To: Design team
Subject: Kick-off, tracked stunt car

We need a rechargeable, tracked remote control stunt car for children of eight and up. They want a toy that keeps going after a crash. It must drive on whichever face it lands, tumble under its own power, steer, and spin on the spot. We plan 100,000 cars a year.

**Targets**
- Size: within 180 x 180 mm on the floor and 75 mm high, for the shelf carton.
- Mass: 450 g at most, ready to run.
- Speed: at least 5 km/h on a hard floor.
- Play time: 15 minutes on a charge, at a mean draw of 7 W.

**What it must work with**
- Our present 2.4 GHz handset.
- Our USB charging lead, which is made for 3.7 V packs and ends in a keyed two-pole BT2.0 connector.

**Handling and safety**
- A child leans on the body with 100 N.
- A child pushes any other part within reach with 50 N.
- Anything a finger can hook must stand the 67 N pull of ASTM F963.
- The battery may be reached only with a tool.

**Use**
Dry floors and paving, with dust, hair and fine grit. The car is not for water.

**Making**
The maker is a toy moulder with a hand assembly line. Its moulds can have two slides at most. Line workers change often, so no step may depend on timing, matching or adjusting parts.

Please come back with a layout, the sizes that settle it, a making and assembly plan, and an honest verdict on each target. If the tumbling costs us something elsewhere in the way the car drives, say so plainly.

The designer's answer:

**1. What the brief asks of the structure**

The car has no right way up, so both faces need floor clearance and the tracks must stand proud of the body above and below. The heaviest load is a child's 100 N on the body: 50 N for each track, or 25 N for each of four sprockets. The 67 N pull matters most at the edge of a side cover. Dust and hair call for closed gear cases.

**2. Tumbling: swivelling pods**

A rigid body between tall tracks would also run on both faces. To rear up, though, it has only the floor's pull. With the floor 33.7 mm below the middle and the sprockets 41.1 mm from it, it needs a grip of 41.1 / 33.7 = 1.22, which is more than I expect from a soft belt.

I therefore hang the body between two track pods that turn freely about one cross axis. The drive enters each pod by a shaft on that axis. Three gear meshes lie between shaft and sprocket, so the shaft turns against the sprockets and its torque helps to lift the pod. Ignoring gear losses, the grip needed falls to 41.1 / (33.7 + 29.75 / 2.57) = 0.91. A sudden reverse or an obstacle should supply the rest.

The same reaction tips the body 17 degrees nose down. Four 13 mm rollers, two at the nose and two at the tail, let it run like that on either face. The belly's front is a 30 degree ramp, so it still rises at that angle.

**3. Motors in the body**

Motors in the pods would shorten the gear train, but their wires would have to cross a joint that turns without end. I put both in the body, and no wire crosses.

Each side has its own 130-size motor, which gives steering and spinning. Each shaft is 38 mm long, so two end to end need 76 mm, and the gearbox is 52 mm wide. They lie side by side instead, one 21.65 mm ahead of the pivot and the other as far behind it, which also balances the body.

The two face opposite ways and are wired to opposite poles, so they must not be swapped. With like plugs, a swapped pair would drive backward or steer the wrong way. The front motor's plug therefore has a third, empty pole, which makes it 2.5 mm too wide for the rear motor's socket, so two crossed plugs can never both go in. Its leads are cut to 55 mm for red and 40 mm for black. From the rear seat the black one would need 73 mm to reach its socket.

**4. Speed against pull**

- The ratio is 36/9 x 30/12 x 36/14 = 25.7.
- The motor's free 16,000 rpm gives 622 rpm at the sprocket, or 7.0 km/h at the belt's 29.75 mm radius.
- At stall, 4 mN m x 25.7 x 0.65 efficiency = 67 mN m, or 2.2 N from each belt.
- At 5 km/h about 2/7 of the stall pull remains: 1.3 N for both belts, or 40% of the car's weight, to overcome drag.

**5. The swivel carries the pod, the shaft only turns**

With 50 N at the belt's middle, 31.7 mm from the swivel's seat, the bending moment is 1.6 N m. A 3 mm shaft would see about 600 MPa. A 17 mm hollow ABS journal with a 2.4 mm wall sees about 4.5 MPa. The journal turns in a split seat of the gearbox, held between a flange and a shoulder. The steel shaft passes through it, in one bronze bush in the gearbox and one in the arm, and is there for the torque.

**6. Tracks that cannot be put together wrongly**

Gears drive both sprockets of a pod, so the belt need not carry the drive from one to the other. The two must then stand in phase without anyone timing them. The hub gear has 36 teeth, its hexagon has six flats and the sprocket has 36 grooves. Any tooth and any flat therefore bring a groove to the same place. The belt's 34 teeth use every second groove.

The belt is moulded 4.7 mm short and stretched 1.4% over the sprockets, so it has no tensioner; what moulding tolerance and creep leave of that stretch must be worked out.

**7. A cover with nothing beside it to hold on to**

Both sprockets turn, so the cover is fixed between them, on a post from the arm's lid, with one screw. Two spigots enter the outer flanges and steady the sprockets. If a finger pulls the rim with 67 N, the cover tips until its far rim lands on the flanges, 0.8 mm away. Equal levers then put about 134 N on the screw.

**8. Power and board**

One protected 14500 cell of 500 mAh holds 1.85 Wh, which at 7 W lasts 15.9 minutes. It lies under the gearbox with 1.5 mm of air to the motors' wall, and the motors vent upward. It is charged outside the car through its BT2.0 plug. The board sits in the nose under the power button, whose collar lands on the switch's case before the stem bottoms.

**Making**

- Shells, canopy, button, battery door, gearbox, arms, lids, covers and sprockets: injection-moulded ABS, mostly with 1.5 mm walls and ribs, to hold the mass down. At 100,000 a year moulds are the plain choice. Only the arm housing needs slides, two of them, behind its journal flange.
- Gears: moulded, the larger ones with dished webs. Acetal runs against nylon at every mesh except where one idler meets the next.
- Rollers and outer sprocket flanges: moulded acetal. Lenses: moulded PC. Belts: moulded TPE. Board: two-layer FR4. Battery pad: blanked foam.
- Pivot shafts: steel wire with ends reduced and knurled, middle ground, then nickel plated.
- Bought: motors, cell, connectors, switch, LEDs, bushes, 2 mm pins, 24 tapping screws, and one M2.5 screw with its insert and retaining washer.

**Assembly and service**

1. Build each arm: bush, shaft and gears, idlers and hub gears on any tooth, grease, lid.
2. Lay motors (the three-pole plug in front) and arms in the lower gearbox half, drop in the countershafts, and close with four screws.
3. Screw on the board, plug in the motors and set the button on its switch.
4. Fit lenses, canopy and rollers to the shells. Close these round the gearbox with four screws from below.
5. Push on the sprockets, stretch the belts over them, and add flanges and covers.
6. Plug in the cell and screw down the door.

A belt comes off after one cover screw and two hub screws. The battery's socket lifts out on its lead, so the cell can be unplugged.

**Check against the brief**

- Size: met, about 150 x 162 x 67 mm with the belts stretched and the pods level, as packed.
- Mass: estimated at 330 g; to be weighed.
- Either face up: to be tested. Level, there is 5.8 mm under the tail rollers; nose down on its back, the car has far less under the button.
- Tumbling: to be tested, since it needs good grip or a sudden reverse.
- Steering and spinning: each belt has its own motor; to be tested.
- Speed: 7.0 km/h free; 5 km/h on the floor to be tested.
- Play time: 15.9 minutes on nominal capacity, only 6% over the target; to be tested, as an aged cell will give less. To keep to 15 minutes as it ages, the cell needs more than 500 mAh.
- 100 N and 50 N pushes, 67 N pull: to be tested.
- Crashes: not shown; drop tests are to be made.
- Battery behind a tool: met, with a captive screw.
- Charging lead: voltage and connector type agree; which half it carries, its polarity and its current are to be checked against the cell. Handset: pairing to be tested.
- Dust and grit: closed arms and gearbox seams; to be tested. The grille under the nose and the motor vents stay open, so dust and hair can get in; the grille needs a mesh, not yet in the model.
- Two slides: met.
- No timing or matching: met for gears, sprockets and belts, but missed for the motors, which must be matched to their seats. A swapped pair of motors cannot be connected, but this shows only at the board, and the board's two screws and the gearbox's four must then come out again. The two cans are alike, so each motor needs a key that only its own seat accepts.

Weak spots: the reaction that helps the tumble also holds the nose roller down, so from a standstill an edge of an estimated 4 to 8 mm can stop the car. One more mesh would cure that and lose the tumble; which matters more is for you to say. Upside down and nose down, the button clears the floor by only about 1.3 mm; right way up and nose down, the belly's front edge clears it by 2.2 mm. Both call for larger nose rollers. There is no slip clutch; in a jam the motor stalls until the receiver cuts it, and the gears bear the strain. Their teeth must still be checked for that load.

design.py (build123d, millimetres) builds the pieces and their assembly, and ends with product, the parts list, where each made piece names the folder of its shop programs. Its other words: bodies: what moves as one, the first standing still; joins: how the copies of a body hold; joints: a tree, each at 0 in the pose drawn; stops: copies that meet at the end of a range; couples: gears, screws, belts and cables; rolls: how it runs on the floor; cables: drawn only; order: each copy with the way it comes from, and how far; show: about six seconds of the product at work; along: threaded on before the wire is fixed; yearly: how many are made in a year; spec: the ratings, loads, sizes and flows of such a product; turn: leaves its place by turning; drives: what moves each axis. Part 1 of 3:

FILE: design.py
"""Tracked double-sided stunt car: a slim body between two swivelling track pods.

Body pieces have their origin on the pivot line, x to the car's left, the nose toward -y.
Pod pieces have z along the pivot line, counted from the car's middle, and x along the pod.
"""

import math
from functools import cache

from build123d import *


# ---------------------------------------------------------------- general
WALL = 1.5
DRAFT, FINE_DRAFT = 1.0, 0.6
PLAY = 0.15  # between moulded pieces that stand still
RUN = 0.2  # on the diameter, or endwise, between pieces that run
RIB = 1.1
SCREW, SCREW_SHORT, SCREW_LONG = 2.3, 8, 10  # tapping screws
PILOT, SCREW_HOLE, WELL = 1.9, 2.6, 4.9
BOSS, WELL_BOSS = 4.8, 7.4
PIN = 2  # ISO 2338
GEAR_PIN_LENGTH, ROLLER_PIN_LENGTH = 12, 10

# ---------------------------------------------------------------- gear train, 25.7:1
BOX_MODULE, ARM_MODULE, BACKLASH = 0.5, 0.6, 0.12
PINION_TEETH, WHEEL_TEETH, SMALL_TEETH, PIVOT_TEETH = 9, 36, 12, 30
CENTRE_TEETH, IDLER_TEETH, HUB_TEETH = 14, 22, 36
FIRST_SHIFT, SECOND_SHIFT, HUB_SHIFT = 0.4, 0.3, -0.5
DRAWN_IN = 0.05  # off the gearbox's centres; the teeth push their bearings' play apart again
COMPOUND_Y = -BOX_MODULE * (SMALL_TEETH + PIVOT_TEETH) / 2 + DRAWN_IN
MOTOR_Y = COMPOUND_Y - BOX_MODULE * (PINION_TEETH + WHEEL_TEETH) / 2 + DRAWN_IN
INNER_IDLER = ARM_MODULE * (CENTRE_TEETH + IDLER_TEETH) / 2
OUTER_IDLER = INNER_IDLER + ARM_MODULE * IDLER_TEETH
AXLE = OUTER_IDLER + ARM_MODULE * ((IDLER_TEETH + HUB_TEETH) / 2 + HUB_SHIFT)
IDLERS = (-OUTER_IDLER, -INNER_IDLER, INNER_IDLER, OUTER_IDLER)
PINION_AT, PINION_WIDTH, PINION_BORE = 12.6, 5, 1.95
WHEEL_AT, WHEEL_WIDTH, SMALL_WIDTH = 13.1, 3.2, 4.7
PIVOT_GEAR_AT, PIVOT_GEAR_WIDTH = 17.2, 3.5
ARM_GEARS_AT, ARM_GEAR_WIDTH, GEAR_HUB = 38, 4, 0.4
BOX_DISH, ARM_DISH = 0.9, 1.2  # depth of the gears' dished webs
ARM_THRUST = ARM_GEARS_AT - GEAR_HUB - RUN
SHAFT, SHAFT_PLAY, SHAFT_LENGTH, KNURL, KNURL_BORE = 3, 0.04, 26, 2.6, 2.5
BUSH, BUSH_LENGTH, BUSH_FLANGE, BUSH_LIP, END_FLOAT = 6, 4, 9, 1.5, 0.3  # ISO 2795 flanged bush
BUSH_SEAT = BUSH - 0.08  # pressed into the arm, and squeezed between the gearbox's halves by their screws
BOX_BUSH_AT = PIVOT_GEAR_AT + PIVOT_GEAR_WIDTH + END_FLOAT + BUSH_LIP
ARM_BUSH_AT = ARM_GEARS_AT - GEAR_HUB - END_FLOAT - BUSH_LIP
COMPOUND_PIN_AT, IDLER_PIN_AT = 10.7, 34.8

# ---------------------------------------------------------------- motor, to the sizes of an FA-130
MOTOR_AT, MOTOR_D, MOTOR_FLATS, MOTOR_LENGTH = 9, 20.1, 15.1, 25
MOTOR_NOSE, MOTOR_NOSE_LENGTH, MOTOR_TAIL, MOTOR_TAIL_LENGTH = 6.15, 1.7, 10, 2.3
MOTOR_SHAFT, MOTOR_SHAFT_LENGTH, MOTOR_SHAFT_OUT, MOTOR_TAGS, TAG_LENGTH = 2, 38, 9.4, 8, 2.6

# ---------------------------------------------------------------- belt and sprockets
BELT_AT, BELT_WIDTH, BAND = 53.3, 16, 1.5
RIBS, RIB_HEIGHT, RIB_TOP, RIB_ROOT, FIRST_RIB = 51, 3.2, 2.5, 2.9, -1.3
BELT_TEETH, TOOTH_HEIGHT, TOOTH_TIP, TOOTH_ROOT = 34, 1.8, 1.0, 2.4
# A groove for each tooth of the hub gear, and six for each flat of its hexagon: however gears and drums go in,
# both sprockets stand in phase. The belt's teeth take every second groove
GROOVES, GROOVE_PLAY = HUB_TEETH, 0.25
SEAT_R, FLANGE_R, FLANGE = 29, 31, 1.2
BELT_R, BELT_RUN = SEAT_R - 0.5, 2 * AXLE - 0.8  # as moulded, 4.7 short of its way: it is stretched 1.4 %
RIM_R = SEAT_R - 3  # inside the drum
PIVOT_Z = BELT_R + BAND + RIB_HEIGHT
SPROCKET_AT = BELT_AT - RUN - FLANGE
SPROCKET_END = BELT_AT + BELT_WIDTH + RUN
DISH_R, DISH_DEPTH, SPOKES = 25.4, 3.2, 6
DRUM_KEY = 2  # the rib that turns the outer flange
HEX, HEX_AT, HEX_LENGTH = 7, 51.4, 10
STEADY, STEADY_AT = 7.6, 67.5  # the cover's spigot in the flange

# ---------------------------------------------------------------- arm
ARM_AT, STRIP_AT, BAND_AT, ARM_END = 33, 40, 43, 48.5
DRUM_R, CONE_R, WAIST = 25, 21, 17.2
CONE_SLOPE = (DRUM_R - CONE_R) / (BAND_AT - ARM_AT)
DIMPLE_ANGLES, DIMPLE_AT = (20, 42.5, 65, 87.5, 110), 38
END_TAB, END_TAB_HEIGHT = 8.6, 2
ARM_RECESS, ARM_PLATE = 28.5, 19.5
JOURNAL, JOURNAL_FLANGE, SHOULDER, JOURNAL_PLAY = 17, 21.4, 25, 0.3
JOURNAL_AT, JOURNAL_LIP, JOURNAL_WALL = 25.2, 2.3, 2.4
HUB_JOURNAL, HUB_SPIGOT = 9, 5.3
LID_AT = ARM_END - WALL
WAIST_SCREW, END_SCREW = 10.4, AXLE + 14.6  # two screws hold the foot of the cover's post, two the lid's ends
LID_SCREWS = [(0, -WAIST_SCREW), (0, WAIST_SCREW), (-END_SCREW, 0), (END_SCREW, 0)]
LID_BOSS_AT, LID_SEAT = 45.2, 46.5
POST, POST_END = 5.6, 69

# ---------------------------------------------------------------- outer cover
COVER_AT, COVER_SKIRT, COVER_FLOOR, COVER_TOP = 71.5, 73.8, 76.1, 80.8
COVER_R, CREST_R, FLOOR_R = 28.4, 22.8, 18
DUMMY_R, DUMMY_DISH = 13.8, 10
LOZENGE = [(30, 5.4), (20, 8.4), (10, 11.6), (0, 12.8)]
OVAL = (16.4, 8.5)
DAMPER_X, DAMPER_Y, DAMPER_R = 21.5, 11.6, 2.7
CHEVRONS = (19.5, 23.5)
COVER_RIB, SLEEVE_AT = 1.2, POST_END - 3

# ---------------------------------------------------------------- body skin: side views as (y, z), plans as (x, y)
S = "smooth"  # an outline passes through such a point without a corner
CABIN_Y = (-64.4, -62, -58, -52.7, -44, -35, -27, -18, -8, 2, 12, 22)
CABIN_NOSE, CABIN_TAIL, CABIN_END = -65.3, 30, 18
CABIN = {
    0: (5.0, 9.8, 12.7, 15.0, 18.1, 20.9, 22.8, 24.4, 25.0, 24.4, 22.6, 18.6),
    6: (4.9, 9.5, 12.4, 14.6, 17.8, 20.6, 22.6, 24.2, 24.9, 24.2, 22.3, 18.3),
    12: (4.6, 8.6, 11.3, 13.5, 16.7, 19.5, 21.6, 23.4, 24.3, 23.6, 21.4, 17.4),
    18: (4.0, 7.2, 9.8, 12.2, 15.3, 18.0, 19.9, 21.8, 22.7, 21.9, 19.4, 15.8),
    24: (3.0, 5.3, 7.6, 10.0, 13.0, 15.6, 17.4, 18.5, 18.7, 18.1, 16.4, 13.4),
}
FENDER = {
    9: [(-66.5, 0), (-65.7, 5.0), (-63, 9.3), (-58, 12.6), (-51, 15.2), (-43, 16.5), (-34, 16), (-26, 13), (-20, 0)],
    14: [(-66.6, 0), (-65.8, 5.4), (-63, 10.2), (-58, 13.7), (-51, 16.4), (-43, 17.7), (-34, 17), (-26, 14), (-20, 0)],
    19.5: [(-66.4, 0), (-65.6, 5.8), (-62.8, 11.0), (-57.8, 14.7), (-51, 17.3), (-43, 18.5), (-34, 17.7), (-26, 14.7), (-20, 0)],
    25: [(-64.9, 0), (-64.3, 5.8), (-61.7, 11.0), (-57.1, 14.7), (-51, 17.3), (-43, 18.7), (-34, 17.8), (-26, 15.1), (-20, 0)],
}
FENDER_SHOULDER = {
    26.7: [(-63.4, 0), (-62.8, 5.2), (-60.6, 9.6), (-56.3, 13.0), (-51, 15.4), (-43, 16.9), (-34, 16.4), (-26, 14.2), (-20, 0)],
    28.4: [(-60, 0), (-59.5, 3.8), (-58, 6.8), (-54.8, 9.3), (-50.5, 11), (-43, 12.4), (-34, 12.6), (-26, 11.4), (-20, 0)],
}
FENDER_PLAN = [(9.5, -70), (28.3, -70), (28.3, -22), (26.2, -22), (25.2, -29, S), (22.4, -37.5, S), (18.8, -46), (18.3, -50.6), (15, -56.6), (11.8, -59), (9.8, -63.6)]
FENDER_ROOM = [(12, -70), (26.8, -70), (26.8, -35), (25.8, -33.5), (20.5, -46), (20, -51), (16.3, -57.7), (13, -60.3)]
FLANK = [(-42, 0), (-40, 9), (-34, 15.6), (-25, 18.2), (-14, 19.3), (-2, 19.2), (11, 18.2), (20, 19.5), (29, 22.1), (40, 24.1), (50.4, 22.7), (57.6, 17.8), (60.8, 9.2), (61.5, 0)]
FLANK_STEPS = [(21.4, 4), (23.6, 0), (25.9, 0), (29, 3.8)]  # x, and how far it lies under the side view
FLANK_INSIDE, SIDE = 21.8, 28
DECK = [(3, 0), (5.5, 12), (11.5, 19.6), (20, 21.7), (28, 22.5), (37, 23.1), (45, 22.8), (51.4, 20.9), (56, 15.6), (58, 7.2), (58.5, 0)]
DECK_STEPS = [(9.3, 0.2), (11.2, 1.6), (11.6, 4.8), (17.3, 4.8), (17.6, 2.9), (19, 1.9), (24.5, 2.3)]
DECK_ROOM = [(8.6, 1.7), (9.8, 2.6), (10.1, 6.3), (18.8, 6.3), (19.3, 3.7), (24.2, 3.9)]
DECK_LOUVRES = [(17, 20.4, 19.7), (20.4, 24.6, 19.2), (24.6, 29, 18.8)]  # from y, to y, height of the lip
SPINE, SPINE_HEIGHT = [(5.4, 14), (5.4, 17), (3.2, 20.6), (3.3, 49.4)], 1.1
WING = [(1.3, -13.2), (3.5, -6.2, S), (6.8, -0.2, S), (10.8, 4.4, S), (14.9, 8.2, S), (19.2, 11.6, S), (23.9, 13.8), (23.9, 18.6)]
WING_HEIGHT, WING_BEVEL = 1.2, 0.6
WING_TIP = [(18.6, 16, 20), (24.2, 12.4, 17.7), (24.2, 30, 21.2), (18.6, 19.4, 19.7)]  # the facet where it runs into the rear fender
SCOOP = [(19.6, -27), (21, -26.4), (22.9, -19.5, S), (23.4, -11, S), (23.4, -1, S), (23.2, 11.2), (20, 9.2, S), (17.2, 4.4, S), (15.9, -4, S), (16.1, -13, S), (17.4, -21.4, S)]
SCOOP_FLOOR, SCOOP_RIBS, SCOOP_RIB_PITCH, SCOOP_RIBS_AT = 16.8, 13, 1.7, -10
CANOPY = [(11.2, -52.8), (12.75, -43.8, S), (14.3, -35.4, S), (15.4, -26.8), (14.5, -18.6, S), (13.7, -11.6, S), (13.6, -2.3, S),
          (14.5, 8.2), (10.5, 4.8, S), (6.5, 0.2, S), (3.2, -5.8, S), (1.0, -12.6)]
CANOPY_WINDOW = [(11.4, -40), (13.4, -27), (11.7, -11), (11.7, -3.8), (10, -2.6), (7.2, -3.4), (5, -6.8), (2.4, -14.8)]
CANOPY_PANEL = [(10.5, -40.7), (26, -16.4), (26, 20)]
CANOPY_GROOVE = [(16, -19.8), (16.3, -19), (0.9, -11.2), (0.6, -12)]
CANOPY_DEPTH, CANOPY_PROUD, PANEL_PROUD, PANEL_BEVEL, CANOPY_CORNER = 1.2, 0.2, 0.8, 30, 1.2
CANOPY_TABS = [(12.85, -44, -10, 10), (13.65, -6, 0, 15)]  # x, y, angle, height of the catch
TAB_WIDTH, TAB_THICK, BARB = 4.5, 1.1, 0.7
LENS = [(12.6, -62.9), (22.2, -61.7), (22.8, -56.5, S), (23.6, -50, S), (24.3, -42.4), (22.9, -42.2), (20.6, -46.6), (20.1, -51.2), (16.4, -58.3), (13.9, -60.1)]
LENS_DEPTH, LENS_PROUD = 1.1, 0.3
LENS_PEG_AT, LENS_PEG, LENS_SEAT, STAKE, STAKE_HEIGHT = (22, -50), 1.7, 13.4, 3.2, 0.8
LED_AT, LED, LED_PITCH = (19.6, -57.4), 3, 2.54  # 3 mm round LED, standing on the board
LIGHT_WELL, LIGHT_WELL_AT = 3.6, 7  # the tube over it
RING_R, RING_OUT, PIVOT_BOSS_R = 15.6, 29, 13.1
SHELL_SCREWS = [(s * x, y) for x, y in ((21.5, -37.8), (21, 39)) for s in (-1, 1)]
TONGUES, TONGUE = [(26.7, -48), (26.4, 47)], 1.6  # x of the wall's inside and y; width
GRILLE, GRILLE_Y, GRILLE_SLOTS, GRILLE_PITCH = (1.6, 12), -39, 5, 4  # air inlet under the nose

# ---------------------------------------------------------------- rollers and their forks
ROLLER_D, ROLLER_WIDTH, SLOT = 13, 3.6, 5.6
NOSE_ROLLER, TAIL_ROLLER = (-62, 9.5), (58.8, 21.4)
NOSE_SLOT_END, TAIL_SLOT_END, TAIL_WALL = -54.4, 50.9, 13
PIN_SEAT = PIN - 0.08  # the shell's notch grips the roller's pin
CHEEK, NOSE_BOSS_R, NOSE_BOSS_OUT = 6.4, 2.5, 7.4
NOSE_TIE, NOSE_TIE_AT = 15, 7.5  # a rib across the slot's end
NOSE_CHEEK = [(-66, -1), (-65.6, 6), (-63, 10.6), (-53.5, 15.3), (-53.5, -1)]
NOSE_BEAD = [(-67.1, -1), (-66.8, 7), (-64.4, 10), (-62, 12), (-54, 15.9), (-53.4, -1)]
NOSE_KNUCKLE = [(-65.5, -1), (-65.3, 7.4), (-64.8, 8.1), (-63, 8.1), (-63, -1)]
NOSE_PAD = [(7.7, -65.9), (10.4, -65.9), (10.4, -63), (7.7, -63)]
TAIL_FORK = [(45, -1), (61.8, -1), (61.2, 22.8), (60, 23.8), (48.6, 22.2), (45, 21)]
TAIL_FORK_WIDTH, EDGE_ROUND = 13.8, 0.6

# ---------------------------------------------------------------- button, board and battery
BUTTON_Y, BUTTON, BUTTON_TOP, BUTTON_TILT = -46.6, 5.2, 19.5, 18
BUTTON_DISH = (7.6, 7.8)
BUTTON_SEAT, BUTTON_FLANGE, BUTTON_TRAVEL, BUTTON_FREE, BUTTON_COLLAR = 12.4, 1.4, 1, 0.2, 6.2
BUTTON_Z = BUTTON_SEAT - BUTTON_FREE
BOARD_Z, BOARD_THICK = 3, 1.2
BOARD_TOP = BOARD_Z + BOARD_THICK
BOARD_FRONT, BOARD_X = -53.8, 23.6
BOARD = [(8.6, BOARD_FRONT), (8.6, -60.4), (BOARD_X, -60.4), (BOARD_X, -41.6), (18.6, -41.6), (18.6, -34.2)]  # an ear under each lamp
BOARD_SCREWS = [(-20.4, -50.6), (20.4, -50.6)]
MOTOR_SOCKETS = [(-6.6, -37.2), (7.6, -37.2)]  # between the live pins, left motor and right
XH_SIZE, XH_PITCH, XH_OFFSET, XH_MATED = (7.4, 5.75, 7), 2.5, -0.5, 9.8  # JST XH
PLUG_GRIP, LEAD_END = 0.04, 1  # leads are cropped that far under the board
SWITCH_BODY, SWITCH_HEIGHT, STEM, SWITCH_TRAVEL = 3.5, 7, 3.5, 1.3
BATTERY_PADS, BATTERY_HOLE = [(-1.8, -36.3), (1.8, -36.3)], 1.2  # plus and minus
SWITCH_LEGS = [(x, y) for x in (-2.25, 2.25) for y in (-3.25, 3.25)]  # 6 x 6 tact switch
CELL_D, CELL_LENGTH, CELL_Y = 14.4, 52, 9  # 14500 cell with its protection
CELL_GAP, CRADLES = 1.5, (-9, 32.5)  # air between cell and gearbox; the cradles stand clear of the motors
CONNECTOR, CONNECTOR_AT, PLUG_LENGTH = (3.2, 7, 6.2), (12, 19.5), 5  # BT2.0 socket
LEAD, LEAD_GRIP_Y, MOTOR_WIRE = 1.4, -26, 1.1
BELLY, DOOR_X, DOOR_FRONT, DOOR_REAR, DOOR_SCREW_Y = 26.6, 16.2, CELL_Y - 28.9, CELL_Y + 38.3, CELL_Y + 33.2
BELLY_RAMP, BELLY_TAPER, DOOR_LEAD_IN = 30, 10, 0.6
DOOR_TABS, DOOR_TAB_WIDTH, DOOR_SEAT, DOOR_BOSS, DOOR_WELL = (-6, 6), 5, BELLY - 2.3, 8, 5.5
DOOR_SCREW, DOOR_SCREW_LENGTH, KEEPER = 2.5, 6, (5.5, 0.5)  # M2.5 in a brass insert
INSERT, INSERT_LENGTH = DOOR_SCREW + 1, 4  # the insert's body and its standard hole; its knurls stand 0.2 beyond and melt into the wall
DOOR_FOOT = DOOR_SEAT - 1.2
INSERT_AT = DOOR_FOOT - KEEPER[1]
PAD, PAD_RECESS = (10, 30, 1), 0.4

# ---------------------------------------------------------------- gearbox
BOX_X, BOX_Y, BOX_Z, BOX_WALL = 26.1, 33.5, 11.3, 1.3
TROUGH_X, TROUGH_Z = 9, MOTOR_FLATS / 2 + 0.1 + BOX_WALL
CELL_Z = TROUGH_Z + CELL_GAP + CELL_D / 2
PIVOT_BOSS_END = 31.5
BOX_SCREWS = [(x, y) for x in (-22.4, 22.4) for y in (-19.2, 19.2)]
BOX_SCREW_SEAT, EAR = 2, 1.5
WIRE_PORT, WIRE_PORT_AT, VENT, LEAD_WINDOW = 3, 8.4, 5, (7.4, 4)
CAN_VENT, CAN_VENTS, CAN_VENT_PITCH = (2, 15), 4, 4
DOWELS, NOSE_RIBS = [(-12, -37), (10, 38)], (6, 15.5)


# ================================================================ shared features
def lean(height, angle=DRAFT):
    return abs(height) * math.tan(math.radians(angle))


def both_sides(half):
    """A whole plan from its left half, which runs from the nose to the tail."""
    return [*half, *[(-p[0], *p[1:]) for p in reversed(half)]]


def rectangle(x0, x1, y0, y1):
    return [(x0, y0), (x1, y0), (x1, y1), (x0, y1)]


def outline(points, z, grow=0.0):
    """A counter-clockwise plan at the height z, moved outward by grow."""
    flat, spots = [Vector(p[0], p[1], z) for p in points], []
    for a, b, c in zip(flat[-1:] + flat, flat, flat[1:] + flat[:1]):
        m, n = ((q - p).normalized().cross(Vector(0, 0, 1)) for p, q in ((a, b), (b, c)))
        spots.append(b + (m + n) * (grow / max(1 + m.dot(n), 0.4)))
    corners, edges = [k for k, p in enumerate(points) if len(p) == 2], []
    for i, j in zip(corners, corners[1:] + [corners[0] + len(points)]):
        run = [spots[k % len(spots)] for k in range(i, j + 1)]
        edges.append(Edge.make_line(*run) if len(run) == 2 else Edge.make_spline(run))
    return Wire(edges)


def block(points, z0, z1, grow=0.0, draft=DRAFT):
    """A plan drawn from z0 to z1; it narrows toward z1 by the draft."""
    return Solid.make_loft([outline(points, z0, grow), outline(points, z1, grow - lean(z1 - z0, draft))], ruled=True)


def fin(points, x0, x1, draft=DRAFT):
    """A side view (y, z) drawn from x0 to x1; both sides lean in as they rise from z = 0."""
    sides = [Wire.make_polygon([(x + way * z * lean(1, draft), y, z) for y, z in points]) for x, way in ((x0, 1), (x1, -1))]
    return Solid.make_loft(sides, ruled=True)


def rounded(shape):
    """A fin whose edges above the seam are rounded along both its sides."""
    return shape.fillet(EDGE_ROUND, [edge for edge in shape.edges() if edge.center().Z > 0 and abs((edge % 0.5).X) < 0.5])


def barrel(r, x0, x1, y=0.0, z=0.0):
    """A cylinder along x."""
    return Solid.make_cylinder(r, x1 - x0, Plane((x0, y, z), x_dir=(0, 0, -1), z_dir=(1, 0, 0)))


def pair(shape):
    """A feature of the left side, with its mirror image."""
    return [shape, shape.mirror(Plane.YZ)]


class Post(BasePartObject):
    """A round boss or hole, d across at z0, that narrows toward z1 by the draft."""

    def __init__(self, d, z0, z1, draft=FINE_DRAFT, mode=Mode.ADD):
        plane = Plane((0, 0, z0), x_dir=(1, 0, 0), z_dir=(0, 0, z1 - z0))
        tip = d / 2 - lean(z1 - z0, draft)
        solid = Solid.make_cone(d / 2, tip, abs(z1 - z0), plane) if draft else Solid.make_cylinder(d / 2, abs(z1 - z0), plane)
        super().__init__(solid, mode=mode)


class Bore(Post):
    """A hole, d across at z0, that runs to z1 and has a lead-in at z0."""

    def __init__(self, d, z0, z1, draft=0.0, lead=0.3):
        super().__init__(d, z0, z1, draft, Mode.SUBTRACT)
        Post(d + 2 * lead, z0, z0 + math.copysign(lead + 0.1, z1 - z0), 45, Mode.SUBTRACT)


class Turned(BasePartObject):
    """A section of (radius, z) points revolved about z."""

    def __init__(self, points, mode=Mode.ADD):
        section = Plane.XZ * Face(outline(points, 0))
        super().__init__(Solid.revolve(section, 360, Axis.Z), mode=mode)


class Teeth(BaseSketchObject):
    """A 20 degree involute gear with a tooth on +x."""

    def __init__(self, module, count, shift=0.0, rotation=0.0):
        pitch, angle = module * count / 2, math.radians(20)
        base, tip, root = pitch * math.cos(angle), pitch + module * (1 + min(shift, 0.25)), pitch - module * (1.25 - shift)
        involute = lambda r: math.tan(a := math.acos(min(base / r, 1))) - a
        thick = module * (math.pi / 2 + 2 * shift * math.tan(angle)) - BACKLASH / 2
        half = lambda r: thick / (2 * pitch) + involute(pitch) - involute(r)
        start, edges = max(base, root), []
        radii = [root] * (root < base - 0.15) + [start + (tip - start) * k / 3 for k in range(4)]
        radii[0] = root
        spot = lambda r, a: Vector(r * math.cos(a), r * math.sin(a))
        for k in range(count):
            mid, step = 2 * math.pi * k / count, 2 * math.pi / count
            rise, fall = ([spot(r, mid + way * half(r)) for r in radii] for way in (-1, 1))
            edges += [Edge.make_spline(rise), Edge.make_three_point_arc(rise[-1], spot(tip, mid), fall[-1]), Edge.make_spline(fall[::-1])]
            edges.append(Edge.make_three_point_arc(fall[0], spot(root, mid + step / 2), spot(root, mid + step - half(root))))
        super().__init__(Face(Wire(edges)), rotation=rotation)


# ================================================================ the body's skin
def side_view(x, points, inset=0.0, like=None):
    """A side view at x, moved inward by inset and closed below the seam."""
    raw = [Vector(x, y, z or -2) for y, z in points]
    up, down = (Vector(0, lean(1, 2.5), way).normalized() for way in (1, -1))
    ways = [up, *[(b - a).normalized() + (c - b).normalized() for a, b, c in zip(raw, raw[1:], raw[2:])], down]
    spots = [p + way.normalized().cross(Vector(1, 0, 0)) * inset for p, way in zip(raw, ways)]
    spots[0], spots[-1] = (Vector(x, p.Y, -2) for p in (spots[0], spots[-1]))
    guide, steps = [Vector(y, z or -2) for y, z in like or points], [0.0]
    for a, b in zip(guide, guide[1:]):
        steps.append(steps[-1] + (b - a).length)
    return Wire([Edge.make_spline(spots, [up, down], parameters=steps, scale=False), Edge.make_line(spots[-1], spots[0])])


@cache
def cabin(inset):
    rows = {x: [(CABIN_NOSE, 0), *zip(CABIN_Y, heights), (CABIN_TAIL, 0)] for x, heights in CABIN.items()}
    stations = sorted({s * x for x in rows for s in (-1, 1)})
    return Solid.make_loft([side_view(x, rows[abs(x)], inset * (1 + abs(x) / 200), rows[12]) for x in stations])


@cache
def fender_crown(inset):
    return Solid.make_loft([side_view(x, row, inset, FENDER[25]) for x, row in FENDER.items()])


def fender(inset):
    rows = {25: FENDER[25], **FENDER_SHOULDER}
    shoulder = Solid.make_loft([side_view(x, row, inset * (1 + (x - 25) / 3), FENDER[25]) for x, row in rows.items()])
    return fender_crown(inset) + shoulder


def strips(view, steps):
    """Lengthwise strips that follow one side view, each at its own depth."""
    return Solid.make_loft([side_view(x, view, inset) for x, inset in steps], ruled=True)


def scoop(grow):
    return block(SCOOP, SCOOP_FLOOR - grow, 30, grow - 0.3, -3)


def roller_slots():
    return [block(rectangle(-SLOT / 2, SLOT / 2, y0, y1), -1, 30, draft=-FINE_DRAFT) for y0, y1 in ((-75, NOSE_SLOT_END), (TAIL_SLOT_END, 70))]


def wing():
    """It follows the cabin's crown; its two swept edges are bevelled."""
    crown = cabin(-WING_HEIGHT) & block(rectangle(-30, 30, -20, 21), 12, 30)
    body = (crown & block(both_sides(WING), 15, 30, 0.2, 2)).solid()
    swept = body.faces().sort_by(Axis.Z)[-1].edges().sort_by(SortBy.LENGTH).filter_by(lambda edge: abs(edge.center().X) > 1)[-2:]
    return body.chamfer(WING_BEVEL, None, swept)


def nose_boss():
    """Round over the roller's pin, and drawn down into the nose."""
    (y, z), r = NOSE_ROLLER, NOSE_BOSS_R
    foot = r + lean(z + 1, 2)
    side = lambda x, way: Wire([
        Edge.make_line((x + way * lean(z + 1), y - foot, -1), (x, y - r, z)), Edge.make_three_point_arc((x, y - r, z), (x - way * lean(r), y, z + r), (x, y + r, z)),
        Edge.make_line((x, y + r, z), (x + way * lean(z + 1), y + foot, -1)), Edge.make_line((x + way * lean(z + 1), y + foot, -1), (x + way * lean(z + 1), y - foot, -1))])
    return Solid.make_loft([side(way * NOSE_BOSS_OUT, way) for way in (-1, 1)], ruled=True)


@cache
def hull():
    """The outside that both shells share, standing on the seam."""
    with BuildPart() as skin:
        add(cabin(0) & block(rectangle(-30, 30, -80, CABIN_END), -3, 30))
        add(strips(DECK, sorted(both_sides(DECK_STEPS))))
        add(pair(strips(FLANK, FLANK_STEPS) & block(rectangle(FLANK_INSIDE, SIDE, -50, 70), -3, 30)))
        add(pair(fender(0) & block(FENDER_PLAN, -3, 30)))
        # Wing across the cabin's back, and the spine that runs from it to the tail
        add(wing())
        facet = [Wire.make_polygon([(x, y, z) for x, y, z in edge] + [(x, y, 16) for x, y, z in edge[::-1]]) for edge in (WING_TIP[::3], WING_TIP[1:3])]
        add(pair(Solid.make_loft(facet, ruled=True)))
        add(strips(DECK, [(-8, -SPINE_HEIGHT), (8, -SPINE_HEIGHT)]) & block(both_sides(SPINE), 19, 30, 0.2, 4))
        for y0, y1, lip in DECK_LOUVRES:
            add(pair(fin([(y0 - 1, 15), (y1 + 0.2, 15), (y1, lip), (y0 - 1, lip - 0.9)], 10.5, 18.4, 0)))
        # Forks of the rollers
        add(rounded(fin(TAIL_FORK, -TAIL_FORK_WIDTH / 2, TAIL_FORK_WIDTH / 2)))
        add(fin(NOSE_CHEEK, -CHEEK + 0.3, CHEEK - 0.3))
        add(pair(rounded(fin(NOSE_BEAD, CHEEK - 1.7, CHEEK + 0.2))))
        add(fin(NOSE_KNUCKLE, -CHEEK + 1, CHEEK - 1))
        add(nose_boss())
        add(pair(block(NOSE_PAD, -1, 3, draft=4)))
        # Ring round the pivot
        bead = [(SIDE - 1.2, 12), (RING_OUT, 12), (RING_OUT, RING_R - 1.7), (RING_OUT - 0.4, RING_R - 0.7, S), (SIDE - 1.2, RING_R + 0.2)]
        add(pair(Solid.revolve(Face(outline(bead, 0)), 180, Axis.X)))
        split(bisect_by=Plane.XY)
        add(roller_slots(), mode=Mode.SUBTRACT)
    return skin.part


def pin_seat(y, z):
    """The notch into which a roller's pin is pressed, with a lead-in and room for the gearbox's post under it."""
    out, r, half = math.copysign(1, y), PIN_SEAT / 2, ROLLER_PIN_LENGTH / 2 + PLAY
    throat = [(r, z), (r, z - 0.7), (r + 0.2, z - 1.3)]
    view = [(y + out * (r + 0.2 + lean(z, FINE_DRAFT)), -1), *[(y + out * u, v) for u, v in throat[::-1]], *[(y - out * u, v) for u, v in throat], (y - out * 7, -1)]
    return fin(view, -half - lean(z, FINE_DRAFT), half + lean(z, FINE_DRAFT), FINE_DRAFT) + barrel(r, -half, half, y, z)


@cache
def hull_room():
    # The inside that both shells share
    with BuildPart() as room:
        add(cabin(WALL + 0.1) & block(rectangle(-30, 30, -80, CABIN_END - WALL), -3, 30))
        add(strips(DECK, sorted(both_sides(DECK_ROOM))))
        flank = strips(FLANK, [(22.6, 4.4), (24.2, WALL), (25.4, WALL), (28, 4.9)])
        add(pair(flank & block(rectangle(FLANK_INSIDE + WALL, SIDE - WALL, -50, 70), -3, 30)))
        add(pair(fender(WALL) & block(FENDER_ROOM, -3, 30)))
        add(fin([(44, -1), (60.4, -1), (60.1, 12), (56.8, 21.6), (48, 20.4), (44, 19)], -TAIL_FORK_WIDTH / 2 + 1.4, TAIL_FORK_WIDTH / 2 - 1.4))
        add([pin_seat(*NOSE_ROLLER), pin_seat(*TAIL_ROLLER)])
        add(block(rectangle(-NOSE_TIE, NOSE_TIE, NOSE_SLOT_END - 0.3, NOSE_SLOT_END + RIB), NOSE_TIE_AT, 20, draft=-FINE_DRAFT), mode=Mode.SUBTRACT)
        add(pair(barrel(PIVOT_BOSS_R + RUN, 21, RING_OUT + 1)))
        split(bisect_by=Plane.XY.offset(-0.5))
    return room.part


def at_tabs():
    """Places of the canopy's tabs, x pointing outward, z = 0 at the catch."""
    return [Location((s * x, y, z), (0, 0, angle if s > 0 else 180 - angle)) for x, y, angle, z in CANOPY_TABS for s in (-1, 1)]


@cache
def upper_outside():
    with BuildPart() as skin:
        add(hull())
        add(pair(scoop(0)), mode=Mode.SUBTRACT)
        rib = [(-0.7, SCOOP_FLOOR - 0.2), (0.7, SCOOP_FLOOR - 0.2), (0.3, SCOOP_FLOOR + 0.45), (-0.1, SCOOP_FLOOR + 0.45)]
        with Locations((0, SCOOP_RIBS_AT)), GridLocations(0, SCOOP_RIB_PITCH, 1, SCOOP_RIBS):
            add(pair(fin(rib, 15.2, 21.2, 0)))
        # Recess for the canopy, with its window and the slots for its tabs
        add(block(both_sides(CANOPY), 10, 30, -0.1, -FINE_DRAFT) - cabin(CANOPY_DEPTH), mode=Mode.SUBTRACT)
        add(block(both_sides(CANOPY_WINDOW), 12, 30, draft=-1), mode=Mode.SUBTRACT)
        with Locations(at_tabs()):
            add(block(rectangle(-2.6, PLAY, -TAB_WIDTH / 2 - 0.3, TAB_WIDTH / 2 + 0.3), -1, 12, draft=-FINE_DRAFT), mode=Mode.SUBTRACT)
        with BuildSketch(Plane.XY.offset(BUTTON_SEAT - 1)):
            with Locations((0, BUTTON_Y)):
                RectangleRounded(BUTTON + 2 * RUN, BUTTON + 2 * RUN, 1.2)
        extrude(amount=8, taper=-FINE_DRAFT, mode=Mode.SUBTRACT)
        # Pockets for the lenses, each with a hole for its peg
        add(pair(block(LENS, 5, 25, -0.05, -FINE_DRAFT) - fender_crown(LENS_DEPTH)), mode=Mode.SUBTRACT)
        with Locations([(s * LENS_PEG_AT[0], LENS_PEG_AT[1]) for s in (-1, 1)]):
            Post(LENS_PEG + RUN, LENS_SEAT - 1, 20, 0, Mode.SUBTRACT)
        with Locations([(s * LED_AT[0], LED_AT[1]) for s in (-1, 1)]):
            Post(LIGHT_WELL, LIGHT_WELL_AT - 1, 20, 0, Mode.SUBTRACT)
    return skin.part


@cache
def upper_inside():
    # The room in the upper shell, less the pads and bosses that stand in it
    with BuildPart() as room:
        add(hull_room())
        add(pair(scoop(WALL)), mode=Mode.SUBTRACT)
        backing = [(12.7, -54.3), (17.2, -27), (17.2, 10.4)]
        add(block(both_sides(backing), 8, 30, draft=-1) - cabin(CANOPY_DEPTH + 1.4), mode=Mode.SUBTRACT)
        backing = [(10.6, -65), (23.4, -65), (25.6, -40.8), (22, -40.8), (18.9, -46.4), (18.4, -50.9), (15.2, -57.1), (10.6, -60.2)]
        add(pair(block(backing, 3, 25, draft=-1) - fender(LENS_DEPTH + 1.3)), mode=Mode.SUBTRACT)
        with Locations(at_tabs()):
            add(block(rectangle(-0.3, 1.6, -TAB_WIDTH / 2 - 1.3, TAB_WIDTH / 2 + 1.3), 0, 10, draft=-1), mode=Mode.SUBTRACT)
        with BuildSketch(Plane.XY.offset(BUTTON_SEAT)):
            with Locations((0, BUTTON_Y)):
                RectangleRounded(BUTTON + 3, BUTTON + 3, 2)
        extrude(amount=8, taper=-DRAFT, mode=Mode.SUBTRACT)
        with Locations([(s * LENS_PEG_AT[0], LENS_PEG_AT[1]) for s in (-1, 1)]):
            Post(4.2, LENS_SEAT, 20, -1, Mode.SUBTRACT)
        with Locations([(s * LED_AT[0], LED_AT[1]) for s in (-1, 1)]):
            Post(LIGHT_WELL + 2.2, LIGHT_WELL_AT, 20, -1, Mode.SUBTRACT)
            Post(LIGHT_WELL + 0.8, LIGHT_WELL_AT - 0.1, LIGHT_WELL_AT + 0.4, 45)
        with Locations(SHELL_SCREWS):
            Post(BOSS, EAR, 26, -FINE_DRAFT, Mode.SUBTRACT)
            Post(PILOT, EAR - 0.1, 14.5)
            Post(PILOT + 0.8, EAR - 0.1, EAR + 0.4, 45)
    return room.part


def make_upper_shell():
    with BuildPart() as shell:
        add(upper_outside())
        add(upper_inside(), mode=Mode.SUBTRACT)
    return shell.part


def plinth(inset, top):
    """The flat belly round the battery door."""
    plan = Face(outline(rectangle(-DOOR_X - 1.6, DOOR_X + 1.6, DOOR_FRONT - 4, DOOR_REAR + 1.8), top, lean(BELLY - top, BELLY_TAPER) - inset))
    return Solid.extrude_taper(plan.fillet_2d(4.4 - inset, plan.vertices()), (0, 0, 13 - top), -BELLY_TAPER)


@cache
def lower_outside():
    # The lower shell lies belly up
    with BuildPart() as skin:
        add(hull())
        # The belly's front is a ramp, which still rises when the car runs nose down
        ramp = Plane((0, DOOR_FRONT - 0.8, BELLY), x_dir=(1, 0, 0), z_dir=(0, -lean(1, BELLY_RAMP), 1))
        add(plinth(0, BELLY).split(ramp, Keep.BOTTOM))
        with Locations((0, GRILLE_Y)), GridLocations(GRILLE_PITCH, 0, GRILLE_SLOTS, 1):
            add(block(rectangle(-GRILLE[0] / 2, GRILLE[0] / 2, -GRILLE[1] / 2, GRILLE[1] / 2), 15, BELLY, draft=-DRAFT), mode=Mode.SUBTRACT)
        with BuildSketch(Plane.XY.offset(BELLY - WALL)):
            with Locations((0, (DOOR_FRONT + DOOR_REAR) / 2)):
                RectangleRounded(2 * DOOR_X + 2 * PLAY, DOOR_REAR - DOOR_FRONT + 2 * PLAY, 2.8)
        extrude(amount=3, taper=-DRAFT, mode=Mode.SUBTRACT)
        with BuildSketch(Plane.XY.offset(BELLY - 2 * WALL - 0.5)):
            with Locations((0, CELL_Y + 0.3)):
                RectangleRounded(2 * DOOR_X - 2.4, CELL_LENGTH + 2.6, 2)
            with Locations([(x, DOOR_FRONT + 1.5) for x in DOOR_TABS]):
                Rectangle(DOOR_TAB_WIDTH + 0.6, 3 + 2 * PLAY)
        extrude(amount=2.5, mode=Mode.SUBTRACT)
        with Locations((0, DOOR_SCREW_Y)):
            Post(DOOR_BOSS + 2 * PLAY, INSERT_AT, BELLY, -1, Mode.SUBTRACT)
            Post(DOOR_BOSS + 2 * PLAY + 2 * DOOR_LEAD_IN, BELLY - WALL, BELLY - WALL - DOOR_LEAD_IN - 0.1, 45, Mode.SUBTRACT)
            Bore(INSERT - 0.06, INSERT_AT, INSERT_AT - INSERT_LENGTH - 1.5)
        with Locations(SHELL_SCREWS):
            Post(WELL, EAR + WALL, 28, -FINE_DRAFT, Mode.SUBTRACT)
            Post(SCREW_HOLE, EAR - 0.2, 4, 0, Mode.SUBTRACT)
    return skin.part


def tongues():
    # The ends of four ribs, which reach into the upper shell and line up the seam
    section = [(-0.3, -1.6), (-0.1, -0.4), (-0.1, 0.5), (-1.15, 0.5), (-1.1, -1.6)]
    return [piece for x, y in TONGUES for piece in pair(Solid.extrude(Face(Wire.make_polygon([(x + u, y - TONGUE / 2, z) for u, z in section])), (0, TONGUE, 0)))]


@cache
def lower_inside():
    with BuildPart() as room:
        add(hull_room())
        add(plinth(WALL, BELLY - 2 * WALL))
        add(pair(strips(DECK, [(17, 3.6), (20, 3.8)]) & block(rectangle(16, 21, 0, DOOR_REAR), 5, 30)))
        for x, y in TONGUES:
            add(pair(block(rectangle(x - 1.2, x + 1, y - TONGUE / 2, y + TONGUE / 2), -1, 30, draft=-FINE_DRAFT)), mode=Mode.SUBTRACT)
        with Locations((0, DOOR_SCREW_Y)):
            Post(DOOR_BOSS + 2.4, INSERT_AT - 1.3, BELLY, -1, Mode.SUBTRACT)
            Post(2 * INSERT, INSERT_AT - INSERT_LENGTH - 2.6, BELLY, -FINE_DRAFT, Mode.SUBTRACT)
        with Locations(SHELL_SCREWS):
            Post(WELL_BOSS, EAR, 26, -FINE_DRAFT, Mode.SUBTRACT)
    return room.part


def make_lower_shell():
    with BuildPart() as shell:
        add(lower_outside())
        add(lower_inside(), mode=Mode.SUBTRACT)
        add(tongues())
    return shell.part


# ================================================================ trim
def make_canopy():
    with BuildPart() as canopy:
        add(cabin(-PANEL_PROUD) & block(both_sides(CANOPY_PANEL), 16, 27, 2, PANEL_BEVEL))
        add(cabin(-CANOPY_PROUD) & block(rectangle(-18, 18, -56, -25), 4, 30))
        plan = block(both_sides(CANOPY), 10, 30, -PLAY, FINE_DRAFT)
        corners = plan.edges().filter_by(lambda edge: (edge % 0.5).Z ** 2 > 0.5).sort_by(Axis.Y)[:2]
        add(plan.fillet(CANOPY_CORNER, corners), mode=Mode.INTERSECT)
        add(cabin(CANOPY_DEPTH - 0.02), mode=Mode.SUBTRACT)
        add(pair(block(CANOPY_GROOVE, 18, 30, -0.1, -2) - cabin(-0.2)), mode=Mode.SUBTRACT)
        # The button stands in a dish
        for rise, size, corner in ((-1.9, (BUTTON + 0.3, BUTTON + 0.7), 1.2), (0.4, BUTTON_DISH, 2.2)):
            with BuildSketch(Plane((0, BUTTON_Y, BUTTON_TOP - 2.1), x_dir=(1, 0, 0), z_dir=(0, -lean(1, BUTTON_TILT), 1)).offset(rise)):
                RectangleRounded(*size, corner)
        loft(ruled=True, mode=Mode.SUBTRACT)
        with BuildSketch(Plane.XY.offset(12)):
            with Locations((0, BUTTON_Y)):
                RectangleRounded(BUTTON + 3 * RUN, BUTTON + 3 * RUN, 1.3)
        extrude(amount=10, taper=-DRAFT, mode=Mode.SUBTRACT)
        # Snap tabs
        hook = [(-TAB_THICK - 0.15, -2.4), (-0.25, -2.4), (BARB, -0.8), (BARB, -PLAY), (-0.15, -PLAY), (-0.3, 9), (-TAB_THICK - 0.35, 9)]
        tab = Solid.extrude(Face(Wire.make_polygon([(u, -TAB_WIDTH / 2, z) for u, z in hook])), (0, TAB_WIDTH, 0))
        add([(place * tab) & cabin(0.3) for place in at_tabs()])
    return canopy.part


def lens_blank(hand, peg_end=LENS_SEAT - STAKE_HEIGHT * (STAKE / LENS_PEG) ** 2):
    """A lens as moulded; hand is 1 for the left one and -1 for the right."""
    with BuildPart() as lens:
        add(fender_crown(-LENS_PROUD) & block(LENS, 5, 25, -0.12, FINE_DRAFT))
        add(fender_crown(LENS_DEPTH - 0.02), mode=Mode.SUBTRACT)
        with Locations(LENS_PEG_AT):
            Post(LENS_PEG, peg_end, 17.2, 0)
        if hand < 0:
            mirror(about=Plane.YZ, mode=Mode.REPLACE)
    return lens.part


def staked_lens(hand):
    with BuildPart() as lens:
        add(lens_blank(hand, LENS_SEAT - STAKE_HEIGHT / 2))
        with Locations((hand * LENS_PEG_AT[0], LENS_PEG_AT[1])):
            Post(STAKE, LENS_SEAT, LENS_SEAT - STAKE_HEIGHT, 0)
    return lens.part


def make_left_lens():
    return staked_lens(1)


def make_right_lens():
    return staked_lens(-1)


def make_button():
    """It sits on the switch's stem, caught by its flange; z = 0 is the flange's top."""
    height, stop = BUTTON_TOP - BUTTON_Z, BOARD_TOP + SWITCH_BODY + BUTTON_TRAVEL - BUTTON_Z
    with BuildPart() as button:
        with BuildSketch():
            RectangleRounded(BUTTON, BUTTON, 1.1)
        with BuildSketch(Plane.XY.offset(height + 2)):
            RectangleRounded(BUTTON - 2 * lean(height + 2), BUTTON - 2 * lean(height + 2), 1)
        loft(ruled=True)
        split(bisect_by=Plane((0, 0, height), x_dir=(1, 0, 0), z_dir=(0, -lean(1, BUTTON_TILT), 1)), keep=Keep.BOTTOM)
        fillet(button.faces().sort_by(Axis.Z)[-1].edges(), 0.7)
        with BuildSketch():  # flange
            RectangleRounded(BUTTON + 2.4, BUTTON + 2.4, 1.6)
        extrude(amount=-BUTTON_FLANGE)
        Post(BUTTON_COLLAR, -BUTTON_FLANGE, stop, 1)  # lands on the switch's case before the stem bottoms, and takes any blow
        Bore(STEM + 2 * RUN, stop, BOARD_TOP + SWITCH_HEIGHT - BUTTON_Z, FINE_DRAFT)  # takes the stem of a 6 x 6 tact switch
        Post(2.4, -BUTTON_FLANGE, height - 2, 1, Mode.SUBTRACT)
    return button.part


def make_roller():
    hub = SLOT / 2 - RUN
    with BuildPart() as roller:
        Cylinder(ROLLER_D / 2, ROLLER_WIDTH)
        fillet(roller.edges().filter_by(GeomType.CIRCLE), 1.2)
        Cylinder(3, 2 * hub)
        for end in (hub, -hub):
            Bore(PIN + RUN, end, 0, lead=0.2)
    return roller.part


def make_battery_door():
    # Lies as the lower shell does, belly up
    with BuildPart() as door:
        with BuildSketch(Plane.XY.offset(BELLY - WALL)):
            with Locations((0, (DOOR_FRONT + DOOR_REAR) / 2)):
                RectangleRounded(2 * DOOR_X, DOOR_REAR - DOOR_FRONT, 2.7)
        extrude(amount=WALL, taper=2)
        catch = BELLY - 2 * WALL - PLAY
        hook = [(-0.02, BELLY - 1), (-0.12, catch), (-1.8, catch), (-1.8, catch - 0.8), (-1.4, catch - 1.2), (1.3, catch - 1.2), (1.5, BELLY - 1)]
        with Locations([(x, DOOR_FRONT) for x in DOOR_TABS]):
            add(fin(hook, -DOOR_TAB_WIDTH / 2, DOOR_TAB_WIDTH / 2, 0))
        with Locations((0, DOOR_SCREW_Y)):
            r = DOOR_BOSS / 2
            Turned([(0, DOOR_FOOT), (r - DOOR_LEAD_IN, DOOR_FOOT), (r - 0.03, DOOR_FOOT + DOOR_LEAD_IN), (r, BELLY - WALL), (0, BELLY - WALL)])
            Post(DOOR_WELL, DOOR_SEAT, BELLY, -1, Mode.SUBTRACT)
            Post(DOOR_SCREW + 0.4, DOOR_SEAT - 2, BELLY, 0, Mode.SUBTRACT)
        # Two ribs; the one at -x, which lies on the car's left, rises to keep the battery's socket in its pocket
        (x, y), face, keep = CONNECTOR_AT, BELLY - WALL, BOX_Z + CONNECTOR[2] + 0.4
        front, rear = CELL_Y - CELL_LENGTH / 2 + 1, CELL_Y + CELL_LENGTH / 2 - 0.5
        for side, lug in ((x, []), (-x, [(y - 6, -2.8), (y - 3, keep - face), (y + 3, keep - face), (y + 6, -2.8)])):
            view = [(front, 0.1), (front + 8, -2.8), *lug, (rear - 3, -2.8), (rear, 0.1)]
            add(Pos(0, 0, face) * fin(view, side - RIB / 2, side + RIB / 2, -FINE_DRAFT))
        with Locations((0, CELL_Y, face)):
            Box(PAD[0] + 1, PAD[1] + 1, 2 * PAD_RECESS, mode=Mode.SUBTRACT)
        with Locations((0, DOOR_SCREW_Y - 9, BELLY)), GridLocations(0, 2.4, 1, 3):  # grip for a fingernail
            Box(12, 1.2, 0.8, mode=Mode.SUBTRACT)
    return door.part


def make_battery_pad():
    # Self-adhesive foam that keeps the cell from rattling
    with BuildPart() as pad:
        with BuildSketch():
            RectangleRounded(PAD[0], PAD[1], 1)
        extrude(amount=PAD[2])
    return pad.part


# ================================================================ arm
def dog_bone(r, waist, z):
    """The arm's outline at z: two drums, joined by hollow arcs that leave a waist."""
    hollow = (AXLE**2 + waist**2 - r**2) / (2 * (r - waist))
    x, y = AXLE * hollow / (r + hollow), (waist + hollow) * r / (r + hollow)
    arcs = [((x, -y), (AXLE + r, 0), (x, y)), ((x, y), (0, waist), (-x, y)), ((-x, y), (-AXLE - r, 0), (-x, -y)), ((-x, -y), (0, -waist), (x, -y))]
    return Wire([Edge.make_three_point_arc(*[(u, v, z) for u, v in arc]) for arc in arcs])


def arm_body(levels):
    """A solid through outlines, each given by its z and how far it lies inside the band."""
    return Solid.make_loft([dog_bone(DRUM_R - inset, WAIST - inset, z) for z, inset in levels], ruled=True)


def cone_inset(z):
    return (BAND_AT - z) * CONE_SLOPE


def at_drums(z=0.0):
    """Both ends of a pod, x pointing away from the pivot."""
    return [Location((AXLE, 0, z)), Location((-AXLE, 0, z), (0, 0, 180))]


def oval(length, width, depth, outward):
    """A shallow oval on the drum's cone: a dent, or with outward a bead in that dent."""
    tilt = math.degrees(math.atan(CONE_SLOPE))
    spindle = Edge.make_three_point_arc((0, 0, -length / 2), (width / 2, 0, 0), (0, 0, length / 2))
    solid = Solid.revolve(Face(Wire([spindle, Edge.make_line(spindle @ 1, spindle @ 0)])), 360, Axis.Z)
    lift = -depth - width / 2 if outward else width / 2 - depth
    return Pos(DRUM_R - cone_inset(DIMPLE_AT), 0, DIMPLE_AT) * Rot(0, tilt, 0) * Pos(lift, 0, 0) * Rot(0, 0, 180 * outward) * solid

@cache
def arm_outside():
    with BuildPart() as arm:
        add(arm_body([(ARM_AT, cone_inset(ARM_AT)), (BAND_AT, 0), (ARM_END, -lean(ARM_END - BAND_AT))]))
        # The waist steps in under its bright strip, and carries a raised plate
        recess = block(rectangle(-ARM_RECESS, ARM_RECESS, -30, 30), ARM_AT - 1, STRIP_AT, draft=2)
        add(recess - arm_body([(z, cone_inset(z) + 1.1) for z in (ARM_AT - 2, STRIP_AT + 1)]), mode=Mode.SUBTRACT)
        plate = block(rectangle(-ARM_PLATE, ARM_PLATE, -30, 30), STRIP_AT + 0.5, ARM_AT, draft=18)
        add(plate & arm_body([(z, cone_inset(z) + 0.45) for z in (ARM_AT - 2, STRIP_AT + 1)]))
        # Tab and dimples on each drum
        tab = lambda z, r: outline(rectangle(CONE_R - 2, r + END_TAB_HEIGHT, -END_TAB / 2, END_TAB / 2), z, -lean(ARM_END - z))
        with Locations(at_drums()):
            add(Solid.make_loft([tab(ARM_AT, CONE_R + 0.3), tab(BAND_AT, DRUM_R), tab(ARM_END, DRUM_R)], ruled=True))
        turns = [Rot(0, 0, s * angle) for angle in DIMPLE_ANGLES for s in (-1, 1)]
        with Locations([drum * turn for drum in at_drums() for turn in turns]):
            add(oval(14, 4.6, 0.7, False), mode=Mode.SUBTRACT)
            add(oval(7.4, 1.7, 0.12, True))
        # Journal, with its flange and shoulder
        Post(SHOULDER, ARM_AT + 0.5, PIVOT_BOSS_END + JOURNAL_PLAY / 2, 3)
        Post(JOURNAL, JOURNAL_AT, ARM_AT, 0)
        r, lip = JOURNAL_FLANGE / 2, JOURNAL_AT + JOURNAL_LIP
        Turned([(0, JOURNAL_AT), (r - 0.4, JOURNAL_AT), (r, JOURNAL_AT + 0.4), (r, lip), (0, lip)])
    return arm.part


def floor_ribs():
    # Under the gears; they tie the journal and the hubs' spigots to the walls
    plans = [rectangle(-reach, reach, s * y - RIB / 2, s * y + RIB / 2) for y, reach in ((1.2, AXLE), (5, OUTER_IDLER), (9.6, ARM_RECESS)) for s in (-1, 1)]
    plans += [rectangle(s * x - RIB / 2, s * x + RIB / 2, -DRUM_R, DRUM_R) for x in (6.6, INNER_IDLER, 15, 19.5) for s in (-1, 1)]
    plans += [rectangle(-1.2, 1.2, *sorted((s * WAIST_SCREW, s * WAIST))) for s in (-1, 1)]
    inside = arm_body([(z, cone_inset(z) + 1.9) for z in (ARM_AT, BAND_AT)])
    foot, top = ARM_AT + WALL - 0.2, ARM_THRUST - 0.4
    gusset = Pos(0, 0, foot) * fin([(3, 0), (17, 0), (16.9, 0.5), (6, top - foot), (3, top - foot)], -RIB / 2, RIB / 2)
    return [block(plan, foot, top) & inside for plan in plans] + [drum * Rot(0, 0, -45 * k) * gusset for drum in at_drums() for k in range(5)]


def make_arm_housing():
    floor, thrust = ARM_AT + WALL, ARM_THRUST
    with BuildPart() as arm:
        add(arm_outside())
        # Room for the gears, with a ledge for the lid
        levels = [(floor, cone_inset(floor) + 2, cone_inset(floor) + 2.7), (BAND_AT, 1.9, 2.6), (ARM_END + 1, 1.55, 1.9)]
        add(Solid.make_loft([dog_bone(DRUM_R - drum, WAIST - waist, z) for z, drum, waist in levels], ruled=True), mode=Mode.SUBTRACT)
        add(arm_body([(LID_AT, 0.95), (ARM_END + 1, 0.9)]), mode=Mode.SUBTRACT)
        add(floor_ribs())
        Post(JOURNAL - 2 * JOURNAL_WALL, JOURNAL_AT, ARM_AT - 0.4, 1, Mode.SUBTRACT)
        # Seat of the shaft's outer bush
        Post(BUSH_FLANGE + 0.8, floor - 0.2, ARM_BUSH_AT, 1)
        Post(BUSH_FLANGE + 0.8, ARM_BUSH_AT, thrust, -1, Mode.SUBTRACT)
        Bore(BUSH_SEAT, ARM_BUSH_AT, ARM_AT - 1)
        with Locations([(x, 0) for x in IDLERS]):
            Post(4.8, floor - 0.2, thrust, 1)
            Bore(PIN + 0.04, thrust, IDLER_PIN_AT)
        with Locations(at_drums()):
            Post(HUB_JOURNAL - 0.6, floor - 0.2, thrust, 1)
            Turned([(0, thrust), (HUB_SPIGOT / 2, thrust), (HUB_SPIGOT / 2 - lean(4, FINE_DRAFT), thrust + 4), (HUB_SPIGOT / 2 - 0.4, thrust + 4.4), (0, thrust + 4.4)])
            Post(2.8, thrust + 4.4, floor, 1, Mode.SUBTRACT)
        with Locations(LID_SCREWS):
            Post(BOSS + 0.2, floor - 0.2, LID_BOSS_AT)
            Bore(PILOT, LID_BOSS_AT, floor + 0.8, FINE_DRAFT)
    return arm.part


def make_arm_lid():
    # Closes the arm and carries the outer cover on its post
    thrust = ARM_GEARS_AT + ARM_GEAR_WIDTH + GEAR_HUB + RUN
    with BuildPart() as lid:
        add(arm_body([(LID_AT, 1.15), (ARM_END, 1.2)]))
        with Locations(at_drums()):
            Post(HUB_JOURNAL + 3.4, LID_AT, thrust, 1)
            Bore(HUB_JOURNAL + RUN + 0.04, thrust, ARM_END, FINE_DRAFT)
        with Locations([(x, 0) for x in IDLERS]):
            Post(4.8, LID_AT, thrust, 1)
            Bore(PIN + 0.14, thrust, LID_AT + 0.2, FINE_DRAFT)
        with Locations(LID_SCREWS):
            Post(WELL_BOSS, LID_AT, LID_BOSS_AT, 1)
            Post(WELL, LID_SEAT, ARM_END, -1, Mode.SUBTRACT)
            Post(SCREW_HOLE, LID_BOSS_AT, ARM_END, 0, Mode.SUBTRACT)
        shoulder = POST_END - SCREW_SHORT - 1
        Turned([(0, ARM_END), (5.6, ARM_END), (4.8, shoulder), (POST / 2 + 0.1, shoulder + 0.6), (POST / 2, POST_END - 0.4), (POST / 2 - 0.4, POST_END), (0, POST_END)])
        gusset = [(-15, ARM_END - 0.2), (15, ARM_END - 0.2), (14.6, ARM_END + 1), (3, shoulder - 2), (-3, shoulder - 2), (-14.6, ARM_END + 1)]
        add(pair(Pos(0, 0, ARM_END) * fin([(y, z - ARM_END) for y, z in gusset], WELL / 2 + 0.3, WELL / 2 + 1.6, FINE_DRAFT)))
        Post(8.2, LID_AT, shoulder - WALL, 4, Mode.SUBTRACT)
        Bore(PILOT, POST_END, shoulder - 2, FINE_DRAFT)
    return lid.part


# ================================================================ gears and shaft, with z = 0 at the inner face of the teeth
def dish(inner, outer, width, depth):
    """Cores a gear's web out from both faces."""
    for z, way in ((0, 1), (width, -1)):
        Turned([(inner, z), (inner + 0.1, z + way * depth), (outer - 0.1, z + way * depth), (outer, z)], Mode.SUBTRACT)


def make_pinion():
    with BuildPart() as gear:
        with BuildSketch():
            Teeth(BOX_MODULE, PINION_TEETH, FIRST_SHIFT)
        extrude(amount=PINION_WIDTH)
        Bore(PINION_BORE, 0, PINION_WIDTH, lead=0.2)
    return gear.part


def make_compound_gear():
    with BuildPart() as gear:
        with BuildSketch():
            Teeth(BOX_MODULE, WHEEL_TEETH, -FIRST_SHIFT)
        extrude(amount=WHEEL_WIDTH)
        dish(3.9, 6.8, WHEEL_WIDTH, BOX_DISH)
        with BuildSketch(Plane.XY.offset(WHEEL_WIDTH)):
            Teeth(BOX_MODULE, SMALL_TEETH, SECOND_SHIFT, 180 / SMALL_TEETH)
        extrude(amount=SMALL_WIDTH)
        Post(4.6, 0, -0.25, 0)
        Bore(PIN + PLAY, -0.25, WHEEL_WIDTH + SMALL_WIDTH, lead=0.2)
    return gear.part


def make_pivot_gear():
    with BuildPart() as gear:
        with BuildSketch():
            Teeth(BOX_MODULE, PIVOT_TEETH, -SECOND_SHIFT)
        extrude(amount=PIVOT_GEAR_WIDTH)
        dish(3.6, 5.5, PIVOT_GEAR_WIDTH, BOX_DISH)
        Bore(KNURL_BORE, PIVOT_GEAR_WIDTH, 0, lead=0.2)
    return gear.part


def make_centre_gear():
    end = PIVOT_GEAR_AT + SHAFT_LENGTH - ARM_GEARS_AT
    with BuildPart() as gear:
        with BuildSketch():
            Teeth(ARM_MODULE, CENTRE_TEETH)
        extrude(amount=end)
        Post(6, 0, -GEAR_HUB, 0)
        Bore(KNURL_BORE, -GEAR_HUB, end, lead=0.2)
    return gear.part


def make_idler():
    with BuildPart() as gear:
        with BuildSketch():
            Teeth(ARM_MODULE, IDLER_TEETH)
        extrude(amount=ARM_GEAR_WIDTH)
        dish(2.4, 4.4, ARM_GEAR_WIDTH, ARM_DISH)
        Post(4.4, -GEAR_HUB, ARM_GEAR_WIDTH + GEAR_HUB, 0)
        Bore(PIN + PLAY, -GEAR_HUB, ARM_GEAR_WIDTH / 2, lead=0.2)
        Bore(PIN + PLAY, ARM_GEAR_WIDTH + GEAR_HUB, ARM_GEAR_WIDTH / 2, lead=0.2)
    return gear.part


def make_hub_gear():
    shoulder = HEX_AT - ARM_GEARS_AT
    with BuildPart() as gear:
        with BuildSketch():
            Teeth(ARM_MODULE, HUB_TEETH, HUB_SHIFT, 180 / HUB_TEETH)
        extrude(amount=ARM_GEAR_WIDTH)
        dish(5.4, 8.3, ARM_GEAR_WIDTH, ARM_DISH)
        r, collar = HUB_JOURNAL / 2, ARM_GEAR_WIDTH + GEAR_HUB
        journal = ARM_END - ARM_GEARS_AT
        Turned([(0, -GEAR_HUB), (r, -GEAR_HUB), (r, 0), (r + 0.7, 0), (r + 0.7, collar), (r, collar),
                (r - 0.06, journal), (r - 0.1, shoulder - 0.4), (r - 0.4, shoulder), (0, shoulder)])
        with BuildSketch(Plane.XY.offset(shoulder)):
            RegularPolygon(HEX / 2, 6, major_radius=False)
        extrude(amount=HEX_LENGTH, taper=FINE_DRAFT)
        chamfer(gear.faces().sort_by(Axis.Z)[-1].edges(), 0.4)
        Bore(HUB_SPIGOT + RUN + 0.06, -GEAR_HUB, shoulder - 2, FINE_DRAFT)
        Bore(PILOT, shoulder + HEX_LENGTH, shoulder + 1, FINE_DRAFT)
    return gear.part
